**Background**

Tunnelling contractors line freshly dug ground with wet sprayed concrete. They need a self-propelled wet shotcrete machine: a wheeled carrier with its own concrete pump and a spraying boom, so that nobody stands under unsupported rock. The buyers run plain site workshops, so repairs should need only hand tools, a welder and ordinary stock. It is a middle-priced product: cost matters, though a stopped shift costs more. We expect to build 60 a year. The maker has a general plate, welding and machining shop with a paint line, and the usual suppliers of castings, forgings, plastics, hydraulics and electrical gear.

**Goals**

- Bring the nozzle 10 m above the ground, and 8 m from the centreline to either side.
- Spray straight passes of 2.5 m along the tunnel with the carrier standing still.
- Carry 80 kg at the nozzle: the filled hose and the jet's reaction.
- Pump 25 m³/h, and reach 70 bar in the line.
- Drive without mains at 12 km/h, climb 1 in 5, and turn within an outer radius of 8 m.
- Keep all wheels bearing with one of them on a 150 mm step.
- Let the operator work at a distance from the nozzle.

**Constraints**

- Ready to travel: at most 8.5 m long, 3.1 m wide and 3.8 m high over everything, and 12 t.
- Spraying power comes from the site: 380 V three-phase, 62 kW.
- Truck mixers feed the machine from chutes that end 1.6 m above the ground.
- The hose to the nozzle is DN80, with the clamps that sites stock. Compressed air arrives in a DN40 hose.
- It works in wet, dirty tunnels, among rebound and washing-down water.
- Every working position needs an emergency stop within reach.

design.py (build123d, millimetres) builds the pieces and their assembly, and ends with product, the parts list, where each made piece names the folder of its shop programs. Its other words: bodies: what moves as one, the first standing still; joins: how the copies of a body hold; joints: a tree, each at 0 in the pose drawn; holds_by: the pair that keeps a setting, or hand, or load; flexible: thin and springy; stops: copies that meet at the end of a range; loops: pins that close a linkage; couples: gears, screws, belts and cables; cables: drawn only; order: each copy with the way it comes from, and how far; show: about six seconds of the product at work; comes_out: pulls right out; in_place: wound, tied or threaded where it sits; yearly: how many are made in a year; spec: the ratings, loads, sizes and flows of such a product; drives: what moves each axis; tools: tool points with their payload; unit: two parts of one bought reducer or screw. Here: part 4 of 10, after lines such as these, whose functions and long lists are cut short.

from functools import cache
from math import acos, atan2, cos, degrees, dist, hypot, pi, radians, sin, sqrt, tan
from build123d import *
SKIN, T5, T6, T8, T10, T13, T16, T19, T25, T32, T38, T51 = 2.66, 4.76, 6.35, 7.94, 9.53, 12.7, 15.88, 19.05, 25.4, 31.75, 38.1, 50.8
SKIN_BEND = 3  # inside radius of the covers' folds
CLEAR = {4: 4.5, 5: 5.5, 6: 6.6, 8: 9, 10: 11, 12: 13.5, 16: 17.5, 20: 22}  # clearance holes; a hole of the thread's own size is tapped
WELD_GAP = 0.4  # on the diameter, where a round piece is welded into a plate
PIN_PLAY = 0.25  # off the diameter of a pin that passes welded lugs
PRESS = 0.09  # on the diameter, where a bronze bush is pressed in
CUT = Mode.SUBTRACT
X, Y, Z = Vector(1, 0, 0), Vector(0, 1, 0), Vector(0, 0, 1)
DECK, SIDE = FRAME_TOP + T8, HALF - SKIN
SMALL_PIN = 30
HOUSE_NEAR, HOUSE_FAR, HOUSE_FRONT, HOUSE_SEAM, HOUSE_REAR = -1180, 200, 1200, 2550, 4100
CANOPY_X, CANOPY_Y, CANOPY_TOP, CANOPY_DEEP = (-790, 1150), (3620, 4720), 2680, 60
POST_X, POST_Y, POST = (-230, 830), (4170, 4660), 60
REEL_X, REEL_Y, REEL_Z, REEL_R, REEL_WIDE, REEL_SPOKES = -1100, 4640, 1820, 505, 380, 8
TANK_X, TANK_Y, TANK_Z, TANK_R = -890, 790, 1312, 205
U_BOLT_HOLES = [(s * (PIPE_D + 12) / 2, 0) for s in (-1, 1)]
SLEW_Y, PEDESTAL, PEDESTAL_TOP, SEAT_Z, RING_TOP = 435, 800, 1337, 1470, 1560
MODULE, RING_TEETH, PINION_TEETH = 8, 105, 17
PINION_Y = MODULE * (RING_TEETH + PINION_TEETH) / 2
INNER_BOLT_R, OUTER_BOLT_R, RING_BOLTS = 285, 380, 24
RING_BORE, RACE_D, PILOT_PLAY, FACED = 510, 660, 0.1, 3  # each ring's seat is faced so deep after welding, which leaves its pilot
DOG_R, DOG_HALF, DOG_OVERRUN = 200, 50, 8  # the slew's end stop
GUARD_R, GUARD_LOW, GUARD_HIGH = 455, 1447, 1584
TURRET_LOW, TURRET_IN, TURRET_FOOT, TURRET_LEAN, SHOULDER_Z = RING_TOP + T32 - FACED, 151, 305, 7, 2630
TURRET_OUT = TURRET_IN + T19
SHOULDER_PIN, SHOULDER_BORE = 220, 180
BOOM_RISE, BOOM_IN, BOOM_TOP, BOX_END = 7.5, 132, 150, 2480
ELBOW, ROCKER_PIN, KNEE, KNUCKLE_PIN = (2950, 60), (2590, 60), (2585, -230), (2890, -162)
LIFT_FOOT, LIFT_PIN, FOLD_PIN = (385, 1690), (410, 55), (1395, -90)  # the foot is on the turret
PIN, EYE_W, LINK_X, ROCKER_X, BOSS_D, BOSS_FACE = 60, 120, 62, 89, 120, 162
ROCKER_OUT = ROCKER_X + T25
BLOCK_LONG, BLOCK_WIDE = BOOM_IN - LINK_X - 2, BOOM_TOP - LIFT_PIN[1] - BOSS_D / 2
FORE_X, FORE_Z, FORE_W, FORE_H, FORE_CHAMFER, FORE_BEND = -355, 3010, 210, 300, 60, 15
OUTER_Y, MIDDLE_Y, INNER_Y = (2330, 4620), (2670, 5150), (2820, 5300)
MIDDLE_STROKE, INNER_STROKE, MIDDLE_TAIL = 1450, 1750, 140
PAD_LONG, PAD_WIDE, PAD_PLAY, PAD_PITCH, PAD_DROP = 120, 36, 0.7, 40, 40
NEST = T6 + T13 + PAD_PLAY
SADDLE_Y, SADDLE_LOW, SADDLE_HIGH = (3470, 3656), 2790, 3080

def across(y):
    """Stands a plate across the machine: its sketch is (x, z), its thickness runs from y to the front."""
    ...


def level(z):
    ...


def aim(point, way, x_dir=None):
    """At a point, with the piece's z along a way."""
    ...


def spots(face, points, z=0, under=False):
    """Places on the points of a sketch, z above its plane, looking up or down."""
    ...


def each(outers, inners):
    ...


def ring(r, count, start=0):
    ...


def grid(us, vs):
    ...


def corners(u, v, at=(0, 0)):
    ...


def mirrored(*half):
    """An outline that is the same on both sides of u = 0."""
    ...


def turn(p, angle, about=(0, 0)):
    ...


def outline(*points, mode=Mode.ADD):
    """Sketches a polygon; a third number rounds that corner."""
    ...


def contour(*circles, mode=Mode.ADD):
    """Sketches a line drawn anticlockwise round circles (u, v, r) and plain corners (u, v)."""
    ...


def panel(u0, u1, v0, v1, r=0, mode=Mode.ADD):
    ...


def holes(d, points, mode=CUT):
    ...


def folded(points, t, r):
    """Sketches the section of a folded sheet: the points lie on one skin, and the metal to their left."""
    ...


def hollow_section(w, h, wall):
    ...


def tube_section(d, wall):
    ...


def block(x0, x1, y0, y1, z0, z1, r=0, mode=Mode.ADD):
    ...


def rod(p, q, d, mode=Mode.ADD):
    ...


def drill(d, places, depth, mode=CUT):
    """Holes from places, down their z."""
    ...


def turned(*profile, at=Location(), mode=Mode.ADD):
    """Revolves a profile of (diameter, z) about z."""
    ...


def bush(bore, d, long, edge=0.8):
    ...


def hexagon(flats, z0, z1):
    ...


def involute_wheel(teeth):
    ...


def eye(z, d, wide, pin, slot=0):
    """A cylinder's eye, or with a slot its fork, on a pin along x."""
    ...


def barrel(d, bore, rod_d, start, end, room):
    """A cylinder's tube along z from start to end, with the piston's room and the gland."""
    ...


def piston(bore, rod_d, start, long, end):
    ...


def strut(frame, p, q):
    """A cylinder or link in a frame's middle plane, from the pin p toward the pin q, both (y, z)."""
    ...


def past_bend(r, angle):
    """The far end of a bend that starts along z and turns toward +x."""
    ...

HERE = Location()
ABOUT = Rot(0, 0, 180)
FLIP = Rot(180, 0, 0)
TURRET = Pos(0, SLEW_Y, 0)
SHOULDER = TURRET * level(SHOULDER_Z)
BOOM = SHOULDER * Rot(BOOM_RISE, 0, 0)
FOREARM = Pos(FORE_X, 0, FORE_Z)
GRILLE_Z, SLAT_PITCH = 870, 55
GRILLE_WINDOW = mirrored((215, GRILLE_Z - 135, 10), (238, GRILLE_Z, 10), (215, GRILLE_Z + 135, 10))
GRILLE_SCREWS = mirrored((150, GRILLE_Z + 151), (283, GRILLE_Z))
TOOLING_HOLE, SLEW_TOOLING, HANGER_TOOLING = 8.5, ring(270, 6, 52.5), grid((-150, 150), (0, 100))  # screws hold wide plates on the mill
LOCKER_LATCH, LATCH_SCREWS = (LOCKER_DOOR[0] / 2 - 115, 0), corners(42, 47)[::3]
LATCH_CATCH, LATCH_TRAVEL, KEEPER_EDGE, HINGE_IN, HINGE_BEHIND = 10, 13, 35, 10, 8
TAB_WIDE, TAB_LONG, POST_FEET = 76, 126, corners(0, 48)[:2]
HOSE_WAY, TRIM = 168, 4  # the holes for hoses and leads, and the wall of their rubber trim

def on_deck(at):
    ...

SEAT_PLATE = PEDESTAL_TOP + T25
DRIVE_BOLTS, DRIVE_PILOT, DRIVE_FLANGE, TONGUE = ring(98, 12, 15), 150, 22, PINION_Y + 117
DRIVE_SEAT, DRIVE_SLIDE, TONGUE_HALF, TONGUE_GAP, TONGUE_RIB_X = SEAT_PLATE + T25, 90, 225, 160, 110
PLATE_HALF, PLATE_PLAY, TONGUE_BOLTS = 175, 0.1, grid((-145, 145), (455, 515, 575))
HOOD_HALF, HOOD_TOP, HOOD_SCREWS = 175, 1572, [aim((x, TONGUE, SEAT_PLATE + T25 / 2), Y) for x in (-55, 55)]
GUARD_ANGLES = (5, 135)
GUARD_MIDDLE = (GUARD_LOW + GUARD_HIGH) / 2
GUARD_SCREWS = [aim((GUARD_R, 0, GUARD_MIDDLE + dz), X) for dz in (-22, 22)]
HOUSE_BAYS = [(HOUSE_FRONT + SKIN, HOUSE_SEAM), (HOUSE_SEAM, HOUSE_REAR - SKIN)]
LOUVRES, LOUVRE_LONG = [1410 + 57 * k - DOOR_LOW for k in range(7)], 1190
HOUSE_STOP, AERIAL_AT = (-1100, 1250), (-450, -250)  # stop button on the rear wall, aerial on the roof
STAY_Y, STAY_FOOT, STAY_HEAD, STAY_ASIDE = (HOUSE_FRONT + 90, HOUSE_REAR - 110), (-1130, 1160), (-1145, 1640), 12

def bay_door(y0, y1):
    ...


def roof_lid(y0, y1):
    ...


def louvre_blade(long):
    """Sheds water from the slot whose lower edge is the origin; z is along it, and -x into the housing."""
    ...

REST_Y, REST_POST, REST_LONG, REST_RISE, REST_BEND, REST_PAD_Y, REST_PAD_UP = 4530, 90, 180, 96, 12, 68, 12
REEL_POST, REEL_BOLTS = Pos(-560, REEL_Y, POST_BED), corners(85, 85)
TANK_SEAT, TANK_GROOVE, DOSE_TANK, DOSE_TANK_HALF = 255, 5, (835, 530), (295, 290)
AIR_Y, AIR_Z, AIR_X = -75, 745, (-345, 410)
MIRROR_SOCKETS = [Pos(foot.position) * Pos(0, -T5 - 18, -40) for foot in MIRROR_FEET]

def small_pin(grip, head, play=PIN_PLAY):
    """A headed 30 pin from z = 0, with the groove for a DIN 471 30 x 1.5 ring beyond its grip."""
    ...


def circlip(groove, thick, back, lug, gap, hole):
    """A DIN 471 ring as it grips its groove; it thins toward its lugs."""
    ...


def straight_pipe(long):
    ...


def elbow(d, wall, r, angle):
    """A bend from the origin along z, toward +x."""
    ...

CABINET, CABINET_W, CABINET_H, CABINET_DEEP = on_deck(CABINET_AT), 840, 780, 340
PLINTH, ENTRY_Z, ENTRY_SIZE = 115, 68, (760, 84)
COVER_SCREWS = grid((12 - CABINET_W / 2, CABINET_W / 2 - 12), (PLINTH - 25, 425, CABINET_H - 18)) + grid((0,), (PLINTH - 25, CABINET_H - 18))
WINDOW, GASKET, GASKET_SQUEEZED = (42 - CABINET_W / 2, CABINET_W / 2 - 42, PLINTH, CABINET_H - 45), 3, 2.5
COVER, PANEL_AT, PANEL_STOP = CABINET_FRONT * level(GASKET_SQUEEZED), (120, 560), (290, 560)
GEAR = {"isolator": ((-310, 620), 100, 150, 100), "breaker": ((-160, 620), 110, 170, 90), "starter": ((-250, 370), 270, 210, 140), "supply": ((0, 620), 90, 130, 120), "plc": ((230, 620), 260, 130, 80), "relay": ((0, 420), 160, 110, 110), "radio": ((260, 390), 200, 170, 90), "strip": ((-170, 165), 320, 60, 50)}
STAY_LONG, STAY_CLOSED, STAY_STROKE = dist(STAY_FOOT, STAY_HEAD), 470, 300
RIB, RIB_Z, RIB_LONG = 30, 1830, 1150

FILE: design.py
STAY = "self-locking gas spring 22/10 x 300, 550 N, with M8 ball studs"


def ball_socket(z):
    rod((-6, 0, z), (6, 0, z), 20)
    add(Pos(0, 0, z) * Solid.make_sphere(6.55), mode=CUT)
    rod((0, 0, z), (6, 0, z), 9, CUT)


def cover_outline():
    panel(-CABINET_W / 2 - SKIN, CABINET_W / 2 + SKIN, PLINTH - 35, CABINET_H, 5)
    holes(CLEAR[6], COVER_SCREWS)


def edge_trim(t):
    bore, lip = HOSE_WAY - 2 * TRIM, HOSE_WAY + 10
    turned((bore, -TRIM), (lip, -TRIM), (lip, 0), (HOSE_WAY, 0), (HOSE_WAY, t), (lip, t), (lip, t + TRIM), (bore, t + TRIM))


@cache
def make_deck_trim():
    with BuildPart() as part:
        edge_trim(T8)
    return part.part


@cache
def make_wall_trim():
    with BuildPart() as part:
        edge_trim(SKIN)
    return part.part


@cache
def make_cover_gasket():
    # Drawn free: the cover squeezes it by a sixth
    with BuildPart() as part:
        with BuildSketch():
            cover_outline()
            panel(*WINDOW, 10, CUT)
        extrude(amount=GASKET)
    return part.part


@cache
def make_cabinet_cover():
    with BuildPart() as part:
        with BuildSketch():
            cover_outline()
            holes(22.5, [GEAR["isolator"][0], PANEL_AT, PANEL_STOP])
        extrude(amount=SKIN)
    return part.part


@cache
def make_cabinet_door():
    with BuildPart() as part:
        with BuildSketch():
            bay_door(*HOUSE_BAYS[0])
        extrude(amount=SKIN)
    return part.part


@cache
def make_door_rib():
    # Inside the door
    with BuildPart() as part:
        with BuildSketch():
            hollow_section(RIB, RIB, 2)
        extrude(amount=RIB_LONG)
    return part.part


@cache
def make_stay_lug():
    with BuildPart() as part:
        with BuildSketch():
            inside = HOUSE_NEAR + SKIN
            contour((inside, STAY_HEAD[1] - 40), (*STAY_HEAD, 18), (inside + RIB + 6, RIB_Z + RIB / 2 + 5), (inside, RIB_Z + RIB / 2 + 5))
            holes(8, [STAY_HEAD])
        extrude(amount=T10)
    return part.part


@cache
def make_louvred_door():
    with BuildPart() as part:
        with BuildSketch():
            bay_door(*HOUSE_BAYS[1])
            for v in LOUVRES:
                panel(-LOUVRE_LONG / 2, LOUVRE_LONG / 2, v - 10, v + 10, 8, CUT)
        extrude(amount=SKIN)
    return part.part


@cache
def make_door_louvre():
    with BuildPart() as part:
        louvre_blade(LOUVRE_LONG + 20)
    return part.part


@cache
def make_ball_stud():
    with BuildPart() as part:
        Sphere(6.5)
        rod((0, 0, 0), (0, 0, STAY_ASIDE), 6)
        hexagon(13, STAY_ASIDE - 4, STAY_ASIDE)
        rod((0, 0, STAY_ASIDE), (0, 0, STAY_ASIDE + 10), 8)
    return part.part


@cache
def make_stay_barrel():
    with BuildPart() as part:
        barrel(22, 19, 10, 24, 385, (50, 50 + 15 + STAY_STROKE))
        rod((0, 0, 8), (0, 0, 26), 10)
        ball_socket(0)
    return part.part


@cache
def make_stay_rod():
    with BuildPart() as part:
        piston(19, 10, 50, 15, STAY_CLOSED - 8)
        ball_socket(STAY_CLOSED)
    return part.part


@cache
def make_cabinet_bay_lid():
    with BuildPart() as part:
        with BuildSketch():
            roof_lid(*HOUSE_BAYS[0])
            holes(22.5, [AERIAL_AT])
        extrude(amount=SKIN)
    return part.part


@cache
def make_motor_bay_lid():
    with BuildPart() as part:
        with BuildSketch():
            roof_lid(*HOUSE_BAYS[1])
        extrude(amount=SKIN)
    return part.part


@cache
def make_paddle_latch():
    with BuildPart() as part:
        with BuildSketch(Plane.XY.offset(SKIN)):
            RectangleRounded(105, 105, 8)
            holes(CLEAR[6], LATCH_SCREWS)
        extrude(amount=2)
        block(-30, 30, -34, 34, -22, SKIN)
        block(-26, 26, -30, 30, -3, SKIN + 2, mode=CUT)
        block(-19, 19, -6, 30, -3, SKIN + 4)  # paddle
        rod((0, -18, -3), (0, -18, SKIN + 3), 18)  # lock
        block(0, 30, -9.1, 9.1, -T6 - 8.6, -T6 - 0.4, mode=CUT)
        block(-LATCH_TRAVEL, 10, -13.1, 13.1, -T6 - 8.6, -T6 - 0.4, mode=CUT)
    return part.part


@cache
def make_latch_bolt():
    with BuildPart() as part:
        with BuildSketch(Plane.XZ):
            tip = KEEPER_EDGE + LATCH_CATCH
            outline((0, -T6 - 8.5), (tip - 11, -T6 - 8.5), (tip, -T6 - 1.5), (tip, -T6 - 0.5), (0, -T6 - 0.5))
        extrude(amount=9, both=True)
        block(0, 10, -13, 13, -T6 - 8.5, -T6 - 0.5)
    return part.part


# ---- Canopy

CANOPY_W, CANOPY_L = CANOPY_X[1] - CANOPY_X[0], CANOPY_Y[1] - CANOPY_Y[0]
CANOPY_UNDER = CANOPY_TOP - SKIN
POSTS = [on_deck(p) for p in grid(POST_X, POST_Y)]


@cache
def make_canopy_roof():
    with BuildPart() as part:
        with BuildSketch():
            folded([(CANOPY_Y[1], CANOPY_TOP - CANOPY_DEEP), (CANOPY_Y[1], CANOPY_TOP), (CANOPY_Y[0], CANOPY_TOP), (CANOPY_Y[0], CANOPY_TOP - CANOPY_DEEP)], SKIN, SKIN_BEND)
        extrude(amount=CANOPY_W)
        block(REST_Y - 58, REST_Y + 58, CANOPY_TOP - 10, CANOPY_TOP + 10, FORE_X - CANOPY_X[0] - 70, FORE_X - CANOPY_X[0] + 70, mode=CUT)  # the boom rest passes here
    return part.part


@cache
def make_canopy_rib():
    with BuildPart() as part:
        with BuildSketch():
            hollow_section(POST, 50, 3)
        extrude(amount=CANOPY_L - 12)
    return part.part


@cache
def make_canopy_post():
    with BuildPart() as part:
        with BuildSketch():
            hollow_section(POST, POST, 3)
        extrude(amount=CANOPY_UNDER - 50 - DECK - T8)
    return part.part


@cache
def make_tab_plate():
    # The foot of each canopy post; four more stand on edge round the accelerator tank
    with BuildPart() as part:
        with BuildSketch():
            RectangleRounded(TAB_WIDE, TAB_LONG, 8)
            holes(CLEAR[8], POST_FEET)
        extrude(amount=T8)
    return part.part


# ---- Cable reel

REEL = aim((REEL_X, REEL_Y, REEL_Z), X)
RIM_TUBE, SPOKE, DRUM_R, DISC_R, DISC_SCREW_R, REEL_HUB_BOLTS = 36, 28, 250, 310, 290, ring(70, 6)
REEL_COVER = REEL * level(-SPOKE / 2 - SKIN)
HANDLE_PATH, HANDLE_ROD, HANDLE_BEND = [(0, -45, 0), (0, -45, -36), (0, 45, -36), (0, 45, 0)], 10, 15
REEL_BACK = REEL_WIDE + SPOKE / 2 + T13
REEL_DRIVE = REEL * level(REEL_BACK)
REEL_UNIT = "hydraulic motor 200 cm3 for a cable reel, with bearings and five slip rings for 160 A"


@cache
def make_reel_back_disc():
    with BuildPart() as part:
        with BuildSketch():
            tube_section(2 * DISC_R, DISC_R - 25)
            holes(10, REEL_HUB_BOLTS)
        extrude(amount=T13)
    return part.part


@cache
def make_reel_drum():
    with BuildPart() as part:
        with BuildSketch():
            tube_section(2 * DRUM_R, 4)
        extrude(amount=REEL_WIDE + SPOKE)
        drill(50, [aim((DRUM_R, 0, REEL_WIDE - 20), X)], 30)  # the cable's inner end
    return part.part


@cache
def make_reel_disc():
    with BuildPart() as part:
        with BuildSketch():
            Circle(DISC_R)
            holes(CLEAR[6], ring(DISC_SCREW_R, REEL_SPOKES))
        extrude(amount=SKIN)
    return part.part


@cache
def make_reel_handle():
    with BuildPart() as part:
        with BuildLine() as path:
            FilletPolyline(*HANDLE_PATH, radius=HANDLE_BEND)
        with BuildSketch(Plane(HANDLE_PATH[0])):
            Circle(HANDLE_ROD / 2)
        sweep(path=path.line)
    return part.part


@cache
def make_reel_spoke():
    with BuildPart() as part:
        with BuildSketch():
            tube_section(SPOKE, 4)
        extrude(amount=REEL_R - RIM_TUBE / 2 - DRUM_R - 0.3)
        drill(6, [aim((SPOKE / 2, 0, DISC_SCREW_R - DRUM_R), X)], 6)
    return part.part


@cache
def make_reel_rim():
    with BuildPart() as part:
        with BuildSketch(Plane.XZ):
            with Locations((REEL_R, 0)):
                tube_section(RIM_TUBE, 2.5)
        revolve()
    return part.part


@cache
def make_mains_cable():
    with BuildPart() as part:
        turns = 10
        d = (REEL_WIDE - SPOKE) / turns
        with BuildSketch(Plane.XZ):
            panel(DRUM_R, DRUM_R + 4 * d - d / 2, 0, turns * d)
            holes(d - 1, [(DRUM_R + 4 * d - d / 2, (k + 0.5) * d) for k in range(turns)], Mode.ADD)
        revolve()
    return part.part


@cache
def make_reel_drive():
    with BuildPart() as part:
        centre = REEL_POST.position.X - REEL_X - REEL_BACK
        rod((0, 0, 60), (0, 0, 265), 160)
        block(-105, 105, -110, -95, centre - 105, centre + 105)
        block(-50, 50, -100, -50, centre - 60, centre + 60)
        rod((0, 0, 50), (0, 0, 200), 60.1, CUT)
        rod((0, 0, 99.9), (0, 0, 130.1), 100.1, CUT)
        drill(CLEAR[12], spots(aim((0, -95, centre), Y), REEL_BOLTS), 15)
    return part.part


@cache
def make_reel_hub():
    with BuildPart() as part:
        turned((40, 0), (170, 0), (170, 14), (60, 14), (60, 100), (100, 100), (100, 130), (60, 130), (60, 190), (40, 190))
        drill(CLEAR[10], spots(HERE, REEL_HUB_BOLTS, 14), 14)
    return part.part


# ---- Fittings on the front

GRILLE = across(0)
AIR_PIPE, AIR_UNION, AIR_BEND, AIR_D = 170, 106, 42, 42
AIR_DROP = AIR_UNION + AIR_PIPE + 2 * AIR_BEND
AIR_CORNERS = [aim((AIR_X[1], AIR_Y, AIR_Z), X, -Z), aim((AIR_X[1] + AIR_BEND, AIR_Y, AIR_Z - AIR_DROP + AIR_BEND), -Z, -X), aim((AIR_X[1] - AIR_PIPE, AIR_Y, AIR_Z - AIR_DROP), -X, Y)]
AIR_VALVE = aim((AIR_X[0], AIR_Y, AIR_Z), -X, -Y)
MIRROR_PATH, MIRROR_ROD, MIRROR_BEND = [(0, 0, 10), (0, 0, 215), (165, 0, 215), (165, 0, 330)], 18, 30
MIRROR_ARMS = [socket * Rot(0, 0, a) for socket, a in zip(MIRROR_SOCKETS, (190, -30))]
WORK_LAMP = "LED work lamp 24 V 48 W, 150 x 92"


def lamp():
    """Stands on its foot at the origin and shines along +y."""
    block(-75, 75, -26, 26, 30, 122, 12)
    block(-20, 20, -15, 15, 0, 35)
    drill(18, [aim((x, 28, z), Y) for x, z in grid((-48, -16, 16, 48), (52, 76, 100))], 3, Mode.ADD)
    drill(8, [FLIP], 20)


@cache
def make_grille_frame():
    with BuildPart() as part:
        with BuildSketch():
            outline(*mirrored((240, GRILLE_Z - 166, 40), (305, GRILLE_Z, 40), (240, GRILLE_Z + 166, 40)))
            outline(*GRILLE_WINDOW, mode=CUT)
            holes(CLEAR[6], GRILLE_SCREWS)
        extrude(amount=SKIN)
    return part.part


@cache
def make_grille_slat():
    with BuildPart() as part:
        with BuildSketch():
            folded([(0, 21), (0, 4), (16, -19)], SKIN, SKIN_BEND)
        extrude(amount=248, both=True)
    return part.part


@cache
def make_air_elbow():
    with BuildPart() as part:
        elbow(AIR_D, 3, AIR_BEND, 90)
    return part.part


@cache
def make_air_return_pipe():
    with BuildPart() as part:
        with BuildSketch():
            tube_section(AIR_D, 3)
        extrude(amount=AIR_PIPE)
    return part.part


@cache
def make_air_coupling():
    with BuildPart() as part:
        turned((0, 0), (AIR_D, 0), (AIR_D, 10), (48, 10), (48, AIR_UNION - 20), (AIR_D, AIR_UNION - 20), (AIR_D, AIR_UNION), (0, AIR_UNION))
        hexagon(55, 14, 44)
        rod((0, 0, 0), (0, 0, AIR_UNION), 32, CUT)
    return part.part


@cache
def make_air_valve():
    # Drawn open and in one piece
    with BuildPart() as part:
        turned((36, 0), (54, 0), (54, 40), (70, 55), (70, 140), (54, 155), (54, 200), (64, 200), (64, 250), (36, 250))
        rod((20, 0, 95), (52, 0, 95), 20)
        block(48, 56, -12, 12, 80, 215)  # lever
    return part.part


@cache
def make_air_gauge():
    with BuildPart() as part:
        turned((0, -12), (12, -12), (12, 0), (24, 0), (24, 12), (63, 12), (63, 40), (55, 40), (55, 37), (0, 37))
    return part.part


@cache
def make_head_lamp():
    with BuildPart() as part:
        lamp()
    return part.part


@cache
def make_mirror_arm():
    with BuildPart() as part:
        with BuildLine() as path:
            FilletPolyline(*MIRROR_PATH, radius=MIRROR_BEND)
        with BuildSketch(Plane(MIRROR_PATH[0])):
            Circle(MIRROR_ROD / 2)
        sweep(path=path.line)
    return part.part


@cache
def make_mirror():
    with BuildPart() as part:
        block(-95, 95, -35, 35, -45, 255, 32)
        rod((0, 0, -55), (0, 0, -40), 30)
        rod((0, 0, -55), (0, 0, 0), MIRROR_ROD, CUT)
    return part.part


@cache
def make_water_tank():
    with BuildPart() as part:
        with BuildSketch(Plane.XZ):
            outline((0, -400), (TANK_R, -380, 110), (TANK_R, 380, 110), (0, 400))
            for z in (-200, -120, 120, 200):
                holes(20, [(TANK_R + 6, z)])  # stiffening grooves
            for z in (-TANK_SEAT, TANK_SEAT):
                panel(TANK_R - TANK_GROOVE, TANK_R + 1, z - 6, z + 6, mode=CUT)  # the cradles stand in these
            outline((0, -391), (TANK_R - 9, -372, 102), (TANK_R - 9, 372, 102), (0, 391), mode=CUT)
        revolve()
        rod((0, 20 - TANK_R, 0), (0, -TANK_R - 6, 0), 170)
        turned((144, -390), (156, -390), (154, -396), (146, -396))  # raised ring
        with BuildSketch(Plane.YZ):  # the mould's seam
            outline(*mirrored((90, -388), (90, -393.5), (1, -402), (1, -396)))
        extrude(amount=1.5, both=True)
        block(-16, 16, -122, -92, -404, -386, 3)  # lug of the handle
        with BuildSketch(Plane.XY.offset(-406)):
            with Locations((0, -82)):
                SlotOverall(84, 36)
                SlotOverall(64, 16, mode=CUT)
        extrude(amount=8)
        rod((0, 150, -364), (0, 150, -392), 36)  # bung
    return part.part


@cache
def make_water_tank_cap():
    with BuildPart() as part:
        turned((0, 0), (190, 0), (190, 16), (182, 20), (0, 20))
    return part.part


@cache
def make_accelerator_tank():
    with BuildPart() as part:
        u, v = DOSE_TANK_HALF
        block(-u, u, -v, v, 0, 450, 60)
        block(6 - u, u - 6, 6 - v, v - 6, 6, 444, 54, CUT)
        for half, z in ((100, 365), (90, 340), (60, 305)):
            block(90 - half, 90 + half, -v - 3, 3 - v, z - 4, z + 4)  # ribs
        block(70, 110, -v - 10, 3 - v, 245, 275, 3)  # lug
    return part.part


@cache
def make_accelerator_tank_cap():
    with BuildPart() as part:
        turned((0, 0), (170, 0), (170, 32), (160, 38), (0, 38))
    return part.part


# ---- Slew ring and drive

INNER_TOP = 1542
RING_TAPS = spots(HERE, ring(OUTER_BOLT_R, RING_BOLTS, 7.5), RING_TOP)
SLEW_DRIVE = TURRET * Pos(0, PINION_Y, 0)
SLEW_RING = "four-point ball slewing ring 856 x 510, 105 teeth module 8, with lip seals"
SLEW_UNIT = "slewing gearbox, planetary 30:1, with 100 cm3 orbital motor, spring brake, multi-turn absolute encoder and 17-tooth pinion"


@cache
def make_drive_plate():
    # Blocks at its sides take the teeth's force. Unbolted, it slides back between them from under the ring and lifts out with the slew drive
    with BuildPart() as part:
        with BuildSketch():
            panel(-PLATE_HALF, PLATE_HALF, 2 * PINION_Y - TONGUE, TONGUE, 15)
            holes(DRIVE_PILOT, [(0, PINION_Y)])
            holes(16, [(u, PINION_Y + v) for u, v in DRIVE_BOLTS])
            holes(CLEAR[20], TONGUE_BOLTS)
        extrude(amount=T25)
        drill(6, each([level(-SEAT_PLATE)], HOOD_SCREWS), 16)
    return part.part


@cache
def make_slew_drive():
    with BuildPart() as part:
        z, pilot = DRIVE_SEAT, DRIVE_PILOT - 0.1
        turned((0, z - 420), (100, z - 420), (100, z - 280), (pilot, z - 270), (pilot, z), (230, z), (230, z + DRIVE_FLANGE), (140, z + DRIVE_FLANGE), (130, SEAT_Z + 6), (70.1, SEAT_Z + 6), (70.1, z + 20.1), (100.1, z + 20.1), (100.1, z - 20.1), (0, z - 20.1))
        rod((0, 0, z - 420), (0, 0, z - 460), 58)  # encoder
        drill(CLEAR[16], spots(HERE, DRIVE_BOLTS, z + DRIVE_FLANGE), DRIVE_FLANGE)
    return part.part


@cache
def make_slew_pinion():
    with BuildPart() as part:
        with BuildSketch(Plane((0, 0, RING_TOP - 2), x_dir=Y, z_dir=Z)):
            involute_wheel(PINION_TEETH)
        extrude(amount=SEAT_Z + 12 - RING_TOP)
        turned((0, DRIVE_SEAT - 20), (100, DRIVE_SEAT - 20), (100, DRIVE_SEAT + 20), (70, DRIVE_SEAT + 20), (70, SEAT_Z + 20), (0, SEAT_Z + 20))
    return part.part


@cache
def make_slew_inner_ring():
    # The row of balls is drawn as a ridge
    with BuildPart() as part:
        turned((RING_BORE, SEAT_Z), (RACE_D, SEAT_Z), (RACE_D, 1500), (RACE_D + 28, 1514), (RACE_D, 1528), (RACE_D, INNER_TOP), (RING_BORE, INNER_TOP))
        drill(CLEAR[16], spots(HERE, ring(INNER_BOLT_R, RING_BOLTS), INNER_TOP), INNER_TOP - SEAT_Z)
    return part.part


@cache
def make_slew_gear_ring():
    with BuildPart() as part:
        with BuildSketch(Plane((0, 0, RING_TOP), x_dir=Y, z_dir=Z)):
            involute_wheel(RING_TEETH)
        extrude(amount=SEAT_Z + 10 - RING_TOP)
        d = RACE_D + 0.2
        turned((0, SEAT_Z), (d, SEAT_Z), (d, 1500), (d + 28, 1514), (d, 1528), (d, RING_TOP), (0, RING_TOP), mode=CUT)
        drill(16, RING_TAPS, 40)
    return part.part


@cache
def make_ring_guard():
    with BuildPart() as part:
        with BuildSketch(Plane.XZ):
            panel(GUARD_R - SKIN, GUARD_R, GUARD_LOW - GUARD_MIDDLE, GUARD_HIGH - GUARD_MIDDLE)
        revolve(revolution_arc=158)
        drill(CLEAR[6], each([Rot(0, 0, a) * level(-GUARD_MIDDLE) for a in GUARD_ANGLES], GUARD_SCREWS), 10)
    return part.part


@cache
def make_pinion_guard():
    # Closes the gap between the ring guards, behind the turret
    with BuildPart() as part:
        fold = HOOD_HALF - SKIN_BEND - 1
        with BuildSketch(Plane.XZ.offset(28 - GUARD_R)):
            folded([(-HOOD_HALF, GUARD_LOW), (-HOOD_HALF, HOOD_TOP), (HOOD_HALF, HOOD_TOP), (HOOD_HALF, GUARD_LOW)], SKIN, SKIN_BEND)
        extrude(amount=GUARD_R - 28 - (TONGUE - SKIN_BEND - 1))
        with BuildSketch(Plane.YZ):
            folded([(TONGUE - 20, HOOD_TOP), (TONGUE, HOOD_TOP), (TONGUE, GUARD_LOW)], SKIN, SKIN_BEND)
        extrude(amount=fold, both=True)
        block(-85, 85, TONGUE, TONGUE + SKIN, SEAT_PLATE, GUARD_LOW)
        with BuildSketch(Plane.XY.offset(HOOD_TOP)):
            panel(20 - HOOD_HALF, HOOD_HALF - 20, GUARD_R - 60, GUARD_R)
            Circle(416, mode=CUT)
        extrude(amount=SKIN)
        drill(CLEAR[6], each(HOOD_SCREWS, [level(SKIN)]), SKIN)
    return part.part


# ---- Turret

BUTTRESS_HALF, BUTTRESS_OUT, BUTTRESS_HIGH = 180, 115, 745
BUTTRESS_LEAN = degrees(atan2(BUTTRESS_OUT, BUTTRESS_HIGH))

TURRET_SIDES = [TURRET * ABOUT, TURRET]
TURRET_FRONT = TURRET * Pos(0, 10 - TURRET_FOOT, TURRET_LOW + 1.6) * Rot(90 - TURRET_LEAN, 0, 0)
SHELF_Z, SHELF_Y, VALVE_BOLTS = 2210, -365, corners(172, 45)
JUNCTION_UP, JUNCTION_SCREWS = 385, grid((-67, 67), (0,))
VALVE_BANK = TURRET * Pos(0, SHELF_Y, SHELF_Z + T10)
SHOULDER_FACE, SHOULDER_KEEPER_BOLTS = TURRET_OUT + 15, grid((128,), (-32, 32))
SHOULDER_END = SHOULDER * aim((-SHOULDER_FACE, 0, 0), -X, -Y)


def turret_window(low):
    contour((-95, low + 40, 40), (95, low + 40, 40), (0, low + 360, 95), mode=CUT)


def turret_front_y(z):
    return 10 - TURRET_FOOT + (z - TURRET_LOW - 1.6) * tan(radians(TURRET_LEAN))


@cache
def make_turret_base():
    with BuildPart() as part:
        with BuildSketch():
            tube_section(820, 285)
            holes(CLEAR[16], ring(OUTER_BOLT_R, RING_BOLTS, 7.5))
            holes(TOOLING_HOLE, SLEW_TOOLING)
            holes(38, [turn((INNER_BOLT_R, 0), a) for a in (47, 133)])  # a socket reaches the inner ring's bolts as the turret turns
        extrude(amount=T32)
        turned((RACE_D + PILOT_PLAY, 0), (830, 0), (830, FACED), (RACE_D + PILOT_PLAY, FACED), mode=CUT)
    return part.part


@cache
def make_slew_dog():
    # Hangs inside the ring, and stops the turret two degrees past each end of its range
    with BuildPart() as part:
        with BuildSketch():
            panel(-DOG_HALF, DOG_HALF, SEAT_Z + FACED - T32, RING_TOP - FACED)
        extrude(amount=T32)
    return part.part


@cache
def make_turret_side():
    with BuildPart() as part:
        with BuildSketch():
            contour((-TURRET_FOOT, TURRET_LOW), (TURRET_FOOT, TURRET_LOW), (0, SHOULDER_Z, 175))
            holes(250 + WELD_GAP, [(0, SHOULDER_Z)])
            turret_window(TURRET_LOW + 45)
        extrude(amount=T19)
    return part.part


@cache
def make_turret_back():
    with BuildPart() as part:
        with BuildSketch():
            panel(-TURRET_IN, TURRET_IN, TURRET_LOW, 2240)
            contour((-30, 1680, 40), (30, 1680, 40), (0, 2000, 70), mode=CUT)
        extrude(amount=T13)
    return part.part


@cache
def make_turret_front():
    with BuildPart() as part:
        with BuildSketch():
            panel(-TURRET_IN, TURRET_IN, 0, 800)
            contour((-90, 45, 20), (90, 45, 20), (0, 205, 108), mode=CUT)
            holes(6, [(u, JUNCTION_UP) for u, _ in JUNCTION_SCREWS])
        extrude(amount=T13)
    return part.part


@cache
def make_buttress_gusset():
    with BuildPart() as part:
        with BuildSketch():
            outline((0, 0), (BUTTRESS_OUT, 0), (BUTTRESS_OUT / 20, 0.95 * BUTTRESS_HIGH), (0, 0.95 * BUTTRESS_HIGH))
        extrude(amount=T10)
    return part.part


@cache
def make_buttress():
    with BuildPart() as part:
        with BuildSketch():
            panel(-BUTTRESS_HALF, BUTTRESS_HALF, 0, hypot(BUTTRESS_OUT, BUTTRESS_HIGH))
            turret_window(45)
        extrude(amount=T10)
    return part.part


@cache
def make_shoulder_boss():
    # The pair is bored in line after welding
    with BuildPart() as part:
        deep = TURRET_IN - SHOULDER_FACE
        turned((SHOULDER_PIN + 2, deep), (248, deep), (250, deep + 1), (250, -15), (296, -15), (296, -2), (292, 0), (SHOULDER_PIN + 2, 0), (SHOULDER_PIN, -1), (SHOULDER_PIN, deep + 1))
        drill(10, spots(HERE, SHOULDER_KEEPER_BOLTS), 15)
    return part.part


@cache
def make_lift_lug():
    with BuildPart() as part:
        with BuildSketch():
            contour((180, TURRET_LOW), (390, TURRET_LOW), (*LIFT_FOOT, 65), (180, 1800))
            holes(PIN, [LIFT_FOOT])
        extrude(amount=T25)
    return part.part


@cache
def make_slew_flag():
    # It stands before the inductive limit switch at each end of the slew
    with BuildPart() as part:
        with BuildSketch():
            outline((396, TURRET_LOW), (410, TURRET_LOW), (447, TURRET_LOW + 22), (447, TURRET_LOW + 55), (396, TURRET_LOW + 55))
        extrude(amount=T25)
    return part.part


@cache
def make_shelf_bracket():
    with BuildPart() as part:
        with BuildSketch():
            outline((turret_front_y(2040), 2040), (SHELF_Y - 45, 2040, 4), (SHELF_Y - 45, SHELF_Z), (SHELF_Y - 5, SHELF_Z), (SHELF_Y - 5, 2082, 6), (turret_front_y(2082), 2082))
        extrude(amount=T32)
    return part.part


@cache
def make_valve_shelf():
    with BuildPart() as part:
        with BuildSketch():
            RectangleRounded(390, 140, 6)
            holes(8, VALVE_BOLTS)
            panel(-150, 150, 10, 50, 10, CUT)  # the solenoids hang through
        extrude(amount=T10)
    return part.part


SECTIONS = [-90 + 34 * k for k in range(8)]  # slew, lift, two stages, roll, swing, brushing, elbow
VALVE_PORTS = spots(HERE, grid(SECTIONS, (-38, 8)), 85) + spots(HERE, grid((-135,), (-28, 28)), 135)


@cache
def make_valve_bank():
    with BuildPart() as part:
        block(-188, 188, -62, 62, 0, 12)
        block(-160, -110, -58, 58, 12, 135, 3)  # inlet section
        for z in (48, 98):
            with Locations(aim((-160, 0, z), -X)):
                hexagon(30, 0, 22)  # relief and unloading cartridges
                hexagon(17, 22, 36)
        for x in SECTIONS:
            block(x - 16, x + 16, -60, 35, 12, 85)
            rod((x, -66, 35), (x, -58, 35), 12)
            for u, z in grid((x - 9, x + 9), (19, 76)):
                rod((u, -63, z), (u, -58, z), 7)  # screws of the end cap
            block(x - 43, x - 15, 14, 46, -70, 5)  # solenoid plugs
        drill(CLEAR[8], spots(HERE, VALVE_BOLTS, 12), 12)
        drill(16, VALVE_PORTS, 14)
    return part.part


@cache
def make_valve_fitting():
    with BuildPart() as part:
        hexagon(22, 0, 22)
        rod((0, 0, -12), (0, 0, 0), 16)
        rod((0, 0, 22), (0, 0, 58), 20)
    return part.part


@cache
def make_junction_box():
    with BuildPart() as part:
        block(-55, 55, -35, 35, 0, 50, 5)
        block(-78, 78, -12, 12, 0, 3)
        drill(CLEAR[6], spots(HERE, JUNCTION_SCREWS, 3), 3)
    return part.part


# ---- Lift cylinder

LIFT_TOP = turn(LIFT_PIN, BOOM_RISE, (0, SHOULDER_Z))
LIFT_CYLINDER, LIFT_CLOSED, LIFT_STROKE = strut(TURRET, LIFT_FOOT, LIFT_TOP), 812, 535
LIFTER = "hydraulic cylinder 140/80 x 535 with valve pad, bushed eyes for 60 pins, 250 bar"
HOLDING_PAD, HOLDING_BOLTS = aim((-88, 55, 320), -X), corners(22, 38)
LINK_GRIP = 2 * ROCKER_OUT


def link_pin_parts(frame, p):
    """Where a link pin stands, and its two rings."""
    place = frame * aim((-ROCKER_OUT, *p), X)
    return place, [place * level(-2.35), place * level(LINK_GRIP + 0.35)]


@cache
def make_lift_barrel():
    with BuildPart() as part:
        barrel(168, 140, 80, 80, LIFT_CLOSED - 75, (100, 100 + 55 + LIFT_STROKE))
        rod((0, 0, 35), (0, 0, 82), 100)
        eye(0, 116, 2 * ROCKER_X - 2, PIN)
        block(-88, -71, 20, 90, 250, 390)
        drill(8, spots(HOLDING_PAD, HOLDING_BOLTS), 14)
    return part.part


@cache
def make_lift_rod():
    with BuildPart() as part:
        piston(140, 80, 100, 55, LIFT_CLOSED - 35)
        eye(LIFT_CLOSED, 116, EYE_W + 2, PIN)
    return part.part


@cache
def make_holding_valve():
    with BuildPart() as part:
        block(-35, 35, -70, 70, 0, 40)
        drill(CLEAR[8], spots(HERE, HOLDING_BOLTS, 40), 40)
        drill(19, spots(HERE, HOLDING_BOLTS, 40), 32)
    return part.part


@cache
def make_link_pin():
    # Grooves for DIN 471 60 x 2 rings
    with BuildPart() as part:
        d = PIN - PIN_PLAY
        end = [(0, -9), (d - 3, -9), (d, -7.5), (d, -2.45), (57, -2.45), (57, -0.3), (d, -0.3)]
        turned(*end, *((size, LINK_GRIP - z) for size, z in reversed(end)))
    return part.part


@cache
def make_circlip_60():
    with BuildPart() as part:
        circlip(57, 2, 5.8, 7.4, 6.3, 2.5)
    return part.part


# ---- Main boom

BOOM_OUT, NOSE_IN = BOOM_IN + T8, BOOM_IN - T16
BELLY = [(640, -136), (1060, -95), (1290, 0), (BOX_END, 0)]
HUB_END, HUB_SEAT, BUSH_LONG = TURRET_IN - 1, 236, 70
KEEPER_BOLTS = grid((43,), (-21, 21))
HUB_NIPPLE = aim((0, -BOOM_TOP, 0), -Y)
OIL_PIPES, OIL_PIPE_Y = grid(range(-100, 101, 40), (20, 52)), (620, 2000)
OIL_PIPE_D, OIL_PIPE_STAGGER = 12, 80  # for ISO 8434-1 12L unions, 22 across flats; the upper row's stand further on
BOOM_PIPE, BOOM_PIPE_Y = (290, 165), (-5, 2400)
BOOM_JOINTS = [BOOM * aim((BOOM_PIPE[0], y, BOOM_PIPE[1]), s * Y, -Z) for y, s in zip(BOOM_PIPE_Y, (-1, 1))]
BOOM_BEND = (150, 70)
BOOM_U_BOLTS = [BOOM * Pos(BOOM_PIPE[0], y, BOOM_PIPE[1]) for y in (600, 2250)]
BOOM_TAILS = [BOOM_JOINTS[0] * past_bend(*BOOM_BEND), BOOM_JOINTS[1]]
BOOM_CLAMPS = each([BOOM_JOINTS[0], *BOOM_TAILS], [Rot(0, 0, 90)])


def pin_ends(p):
    """The near and the far boss face on a boom pin."""
    return [BOOM * aim((s * BOSS_FACE, *p), s * X, -Y) for s in (-1, 1)]


def boss(long):
    """Each pair is bored in line after welding."""
    bush(PIN, BOSS_D, long)
    drill(8, spots(HERE, KEEPER_BOLTS, long), 22)


@cache
def make_boom_hub():
    with BuildPart() as part:
        half = [(230, HUB_END - BUSH_LONG), (HUB_SEAT, HUB_END - BUSH_LONG), (HUB_SEAT, HUB_END - 1), (HUB_SEAT + 2, HUB_END), (268, HUB_END), (270, HUB_END - 1), (270, BOOM_IN), (2 * BOOM_TOP, BOOM_IN)]
        turned(*half, *((d, -z) for d, z in reversed(half)))
        drill(8, [HUB_NIPPLE], 40)  # greases the room between the bushes
    return part.part


@cache
def make_boom_side():
    with BuildPart() as part:
        with BuildSketch():
            contour((0, 0, BOOM_TOP), *BELLY, (BOX_END, BOOM_TOP))
            holes(270 + WELD_GAP, [(0, 0)])
            holes(BOSS_D + WELD_GAP, [LIFT_PIN])
        extrude(amount=T8)
    return part.part


@cache
def make_nose_plate():
    with BuildPart() as part:
        with BuildSketch():
            contour((BOX_END - 280, T8), (BOX_END + 10, T8), (*ROCKER_PIN, 90), (*ELBOW, 90), (BOX_END - 280, BOOM_TOP))
            holes(BOSS_D + WELD_GAP, [ROCKER_PIN, ELBOW])
        extrude(amount=T16)
    return part.part


@cache
def make_boom_belly():
    with BuildPart() as part:
        with BuildSketch():
            folded(BELLY, T8, 20)
        extrude(amount=2 * BOOM_IN)
    return part.part


@cache
def make_boom_top():
    with BuildPart() as part:
        with BuildSketch():
            panel(-BOOM_OUT - 7, BOOM_OUT + 7, 0, BOX_END)
        extrude(amount=T10)
    return part.part


@cache
def make_nose_cover():
    with BuildPart() as part:
        with BuildSketch():
            panel(-BOOM_OUT, BOOM_OUT, BOX_END, 2780)
        extrude(amount=T10)
    return part.part


@cache
def make_boom_doubler():
    with BuildPart() as part:
        with BuildSketch():
            contour((1055, -92), (*FOLD_PIN, 74), (2100, -20), (2100, 28), (1300, 22))
            holes(BOSS_D + WELD_GAP, [FOLD_PIN])
        extrude(amount=T13)
    return part.part


@cache
def make_fold_cheek():
    # Holds the inner end of the elbow cylinder's boss
    with BuildPart() as part:
        with BuildSketch():
            contour((BELLY[2][0] + 10, 0), (*FOLD_PIN, 80), (FOLD_PIN[0] + 240, 0))
            holes(BOSS_D + WELD_GAP, [FOLD_PIN])
        extrude(amount=T16)
    return part.part


@cache
def make_cylinder_boss():
    with BuildPart() as part:
        boss(BOSS_FACE - LINK_X)
    return part.part


@cache
def make_stay_block():
    # Takes a thrust across a gap: beside the slew drive's plate, behind the swing lug, and over the lift cylinder's bosses
    with BuildPart() as part:
        with BuildSketch():
            panel(0, BLOCK_LONG, 0, BLOCK_WIDE)
        extrude(amount=T25)
    return part.part


@cache
def make_nose_boss():
    with BuildPart() as part:
        boss(BOSS_FACE - NOSE_IN)
    return part.part


@cache
def make_oil_pipe_clamp():
    with BuildPart() as part:
        with BuildSketch():
            outline((-124, 0), (124, 0), (124, 70, 8), (-124, 70, 8))
            holes(OIL_PIPE_D + 0.2, OIL_PIPES)
        extrude(amount=T19)
    return part.part


@cache
def make_oil_pipe():
    with BuildPart() as part:
        with BuildSketch():
            tube_section(OIL_PIPE_D, 1.5)
        extrude(amount=OIL_PIPE_Y[1] - OIL_PIPE_Y[0])
    return part.part


@cache
def make_boom_pipe_bracket():
    # A U-bolt holds the pipe on it, so that the pipe can be turned and renewed
    with BuildPart() as part:
        with BuildSketch():
            outline((BOOM_OUT - BOOM_PIPE[0], -60), (80, -30, 8), (80, 30, 8), (BOOM_OUT - BOOM_PIPE[0], 60))
            holes(CLEAR[12], U_BOLT_HOLES)
        extrude(amount=T19)
    return part.part


@cache
def make_boom_pipe():
    with BuildPart() as part:
        straight_pipe(BOOM_PIPE_Y[1] - BOOM_PIPE_Y[0])
    return part.part


@cache
def make_shoulder_bush():
    with BuildPart() as part:
        bush(SHOULDER_PIN, HUB_SEAT + PRESS, BUSH_LONG + 0.5)
    return part.part


@cache
def make_shoulder_pin():
    with BuildPart() as part:
        d, far = SHOULDER_PIN - PIN_PLAY, -2 * SHOULDER_FACE - 4
        turned((SHOULDER_BORE, far), (d - 4, far), (d, far + 2), (d, 0), (d - 16, 0), (d - 16, T13 + 0.3), (d, T13 + 0.3), (d, 23), (d - 4, 25), (SHOULDER_BORE, 25))
    return part.part


@cache
def make_shoulder_keeper():
    with BuildPart() as part:
        with BuildSketch():
            panel(SHOULDER_PIN / 2 - 7.5, 148, -55, 55, 4)
            holes(CLEAR[10], SHOULDER_KEEPER_BOLTS)
        extrude(amount=T13)
    return part.part


@cache
def make_boom_pin():
    with BuildPart() as part:
        d, far = PIN - PIN_PLAY, -2 * BOSS_FACE - 3
        turned((0, far), (d - 3, far), (d, far + 1.5), (d, 0), (d - 12, 0), (d - 12, T8 + 0.3), (d, T8 + 0.3), (d, 16.5), (d - 3, 18), (0, 18))
    return part.part


@cache
def make_pin_keeper():
    with BuildPart() as part:
        with BuildSketch():
            panel(PIN / 2 - 5.5, 56, -35, 35, 3)
            holes(CLEAR[8], KEEPER_BOLTS)
        extrude(amount=T8)
    return part.part


# ---- Forearm: three nested octagons, each of two like halves

ELBOW_AT, KNUCKLE_AT = (turn(p, BOOM_RISE, (SLEW_Y, SHOULDER_Z)) for p in (ELBOW, KNUCKLE_PIN))
LOWER = FOREARM * across(0) * Rot(0, 180, 0)  # z runs toward the head, and y up
HALVES = [LOWER, LOWER * ABOUT]
HEEL_PIN, TWIN_Y, TIP_PIN, TWIN_Z = 2490, 2720, 5220, 45
TWIN_BOLTS = corners(22, TWIN_Z, (TWIN_Y, 0))
ROLL_BOLTS, ROLL_FOOT = corners(48, 88), 18
LAMP_POST = FOREARM * Pos(0, 2440, FORE_H / 2)
LAMP_RISE, LAMP_STAND, LAMP_STAND_HIGH = 95, Pos(-40, 3560, SADDLE_HIGH + T10), 130
WORK_LAMPS = [LAMP_POST * Pos(x, 0, LAMP_RISE + T5) for x in (-84, 84)] + [LAMP_STAND * level(LAMP_STAND_HIGH)]
TRAY_Y, TRAY_LIFT, TRAY_HOSES = (3110, 5250), 20, grid((34, 0, -34), (212, 246))
TWIN_ROD = 45
TWIN = "twin hydraulic cylinder 63/45 x 1450 and 1750, fed through the rod, with a double counterbalance valve for each stage, 200 bar"


def octagon(k, grow=0):
    """Half width, half height and chamfer of the k-th section's outside."""
    step = k * NEST - grow
    return FORE_W / 2 - step, FORE_H / 2 - step, FORE_CHAMFER - step * (2 - sqrt(2))


def octagon_outline(k, grow, r, mode=Mode.ADD):
    w, h, c = octagon(k, grow)
    outline(*mirrored((w - c, -h, r), (w, c - h, r), (w, h - c, r), (w - c, h, r)), mode=mode)


def chamfer_faces(k, z, grow=0):
    """On a lower half's chamfers, looking out; x runs along the section."""
    w, h, c = octagon(k, grow)
    return [aim((s * (w - c / 2), c / 2 - h, z), (s, -1, 0), Z) for s in (1, -1)]


def pad_faces(k, z, grow=0):
    """The pads on the chamfers carry the boom, and floor and walls take their load edgewise; those on the walls keep it from twisting."""
    return chamfer_faces(k, z, grow) + [aim((s * octagon(k, grow)[0], -PAD_DROP, z), s * X, Z) for s in (1, -1)]


PAD_SCREWS, INSERT_HOLE = grid((-PAD_PITCH / 2, PAD_PITCH / 2), (0,)), 10.9
TAIL_SCREWS = grid((-40, 0, 40), (0,))
MOUTHS, TAILS = [OUTER_Y[1] - 90, MIDDLE_Y[1] - 90], [None, MIDDLE_Y[0] - MIDDLE_TAIL / 2, INNER_Y[0] + 75]
HOSE_LUGS = [Pos(ROCKER_OUT + 10, 0, SADDLE_HIGH - 30) * across(SADDLE_Y[1]), FOREARM * Pos(octagon(1, TRAY_LIFT - 4)[0], 0, -30) * across(MOUTHS[1] + 70 + T16)]


def half_section(k, y0, y1):
    w, h, c = octagon(k)
    with BuildSketch(Plane.XY.offset(y0)) as section:
        folded([(-w, 0), (-w, c - h), (c - w, -h), (w - c, -h), (w, c - h), (w, 0)], T6, FORE_BEND)
    extrude(section.sketch, y1 - y0)
    if k < 2 and y0 < MOUTHS[k] < y1:
        drill(CLEAR[8], each(pad_faces(k, MOUTHS[k]), spots(HERE, PAD_SCREWS)), T6)
    if k > 0 and y0 < TAILS[k] < y1:
        drill(6, each(pad_faces(k, TAILS[k]), spots(HERE, TAIL_SCREWS)), T6)


def cross_holes(k, d, stations):
    drill(d, [aim((octagon(k)[0], -TWIN_Z, z), X) for z in stations], 2 * octagon(k)[0])


def section_collar(k):
    octagon_outline(k, TRAY_LIFT - 4 * k, 25)
    octagon_outline(k, WELD_GAP / 2, FORE_BEND + T6 + WELD_GAP / 2, CUT)


def tail_pads(k):
    return each(HALVES, pad_faces(k, TAILS[k]))


def mouth_pads(k):
    return each(HALVES, pad_faces(k, MOUTHS[k], -T6 - T13))


def forearm_pin(k, y, z):
    return FOREARM * aim((-octagon(k)[0], y, z), X)


@cache
def make_inner_half():
    with BuildPart() as part:
        half_section(2, *INNER_Y)
        cross_holes(2, SMALL_PIN, [TIP_PIN])
    return part.part


@cache
def make_tip_flange():
    with BuildPart() as part:
        with BuildSketch():
            octagon_outline(1, 14, 20)
            holes(12, ROLL_BOLTS)
            holes(50, [(0, -45)])
        extrude(amount=T19)
    return part.part


@cache
def make_hose_bulkhead():
    with BuildPart() as part:
        with BuildSketch():
            outline(*mirrored((36, octagon(1, 14)[1]), (56, 190), (56, 268, 6)))
            holes(14, TRAY_HOSES)
        extrude(amount=T13)
    return part.part


@cache
def make_slide_pad():
    # One spare for all places: on the tails and the boom rest it is screwed on from its face; in the mouths it takes inserts, and is bolted from behind
    with BuildPart() as part:
        with BuildSketch():
            RectangleRounded(PAD_LONG, PAD_WIDE, 4)
            holes(INSERT_HOLE, PAD_SCREWS)
        extrude(amount=T13)
        for place in spots(HERE, TAIL_SCREWS):
            turned((0, 0), (CLEAR[6], 0), (CLEAR[6], T13 - 6.45), (19.5, T13), (0, T13), at=place, mode=CUT)
    return part.part


@cache
def make_middle_half():
    with BuildPart() as part:
        half_section(1, *MIDDLE_Y)
        cross_holes(1, CLEAR[10], [y for y, _ in TWIN_BOLTS[::2]])
    return part.part


@cache
def make_middle_tail():
    # Butt welded on, for the section is longer than a sheet
    with BuildPart() as part:
        half_section(1, MIDDLE_Y[0] - MIDDLE_TAIL, MIDDLE_Y[0])
    return part.part


@cache
def make_middle_collar():
    with BuildPart() as part:
        with BuildSketch():
            section_collar(1)
        extrude(amount=T16)
    return part.part


@cache
def make_hose_lug():
    # A sling on it carries the spray hoses
    with BuildPart() as part:
        with BuildSketch():
            contour((0, -25), (28, 0, 18), (0, 25))
            holes(18, [(28, 0)])
        extrude(amount=T13)
    return part.part


@cache
def make_pad_insert():
    with BuildPart() as part:
        turned((8, -10), (10.4, -10), (10.99, -9.4), (10.99, 0), (8, 0))
    return part.part


TWIN_TAPS = [aim((s * (octagon(1, -T6)[0] - 0.2), v, z), s * X) for s in (-1, 1) for z, v in TWIN_BOLTS]
TWIN_ROOMS = [(TWIN_Y + 50, TWIN_Y + 50 + 50 + stroke) for stroke in (MIDDLE_STROKE, INNER_STROKE)]
GUIDE_AT, GUIDE_LUG, GUIDE_BOLTS = TWIN_ROOMS[1][1] + 15, 10, grid((-18, 18), (20,))


@cache
def make_twin_barrel():
    with BuildPart() as part:
        w = octagon(1, -T6)[0] - 0.2
        block(-w, w, -72, 72, TWIN_Y - 40, TWIN_Y + 40)
        for v, (start, end) in zip((TWIN_Z, -TWIN_Z), TWIN_ROOMS):
            rod((0, v, TWIN_Y), (0, v, end + 50), 73)
            rod((0, v, start), (0, v, end), 63, CUT)
        block(-30, 30, 20 - TWIN_Z, 35, GUIDE_AT - GUIDE_LUG, GUIDE_AT)
        drill(CLEAR[8], spots(HERE, GUIDE_BOLTS, GUIDE_AT), GUIDE_LUG)
        rod((0, TWIN_Z, TWIN_Y - 40), (0, TWIN_Z, TWIN_Y + 60), TWIN_ROD + 0.1, CUT)
        rod((0, -TWIN_Z, TWIN_ROOMS[1][1] - 10), (0, -TWIN_Z, TWIN_ROOMS[1][1] + 50), TWIN_ROD + 0.1, CUT)
        drill(10, TWIN_TAPS, 20)
    return part.part


@cache
def make_barrel_guide():
    # Steadies the barrel's nose in the inner section, so that the rod does not buckle
    with BuildPart() as part:
        with BuildSketch():
            octagon_outline(2, -T6 - PAD_PLAY, FORE_BEND)
            panel(-38, 38, -FORE_H, 38 - TWIN_Z, 30, CUT)
            holes(INSERT_HOLE, GUIDE_BOLTS)
        extrude(amount=T13)
    return part.part


@cache
def make_heel_rod():
    with BuildPart() as part:
        reach = TWIN_ROOMS[0][1] - HEEL_PIN
        piston(63, TWIN_ROD, 0, 50, reach - 18)
        eye(reach, 60, 2 * octagon(0, -T6)[0] - 2, SMALL_PIN)
        block(-62, 62, -32, 32, reach + 22, reach + 95, 3)  # counterbalance valves of both stages
        for z in (reach + 48, reach + 76):
            rod((-84, 0, z), (84, 0, z), 22)
    return part.part


@cache
def make_tip_rod():
    with BuildPart() as part:
        reach = TIP_PIN - TWIN_ROOMS[1][0]
        piston(63, TWIN_ROD, 0, 50, reach - 18)
        eye(reach, 56, 2 * octagon(2, -T6)[0] - 6, SMALL_PIN)
    return part.part


@cache
def make_tip_pin():
    with BuildPart() as part:
        small_pin(2 * octagon(2)[0], 40)
    return part.part
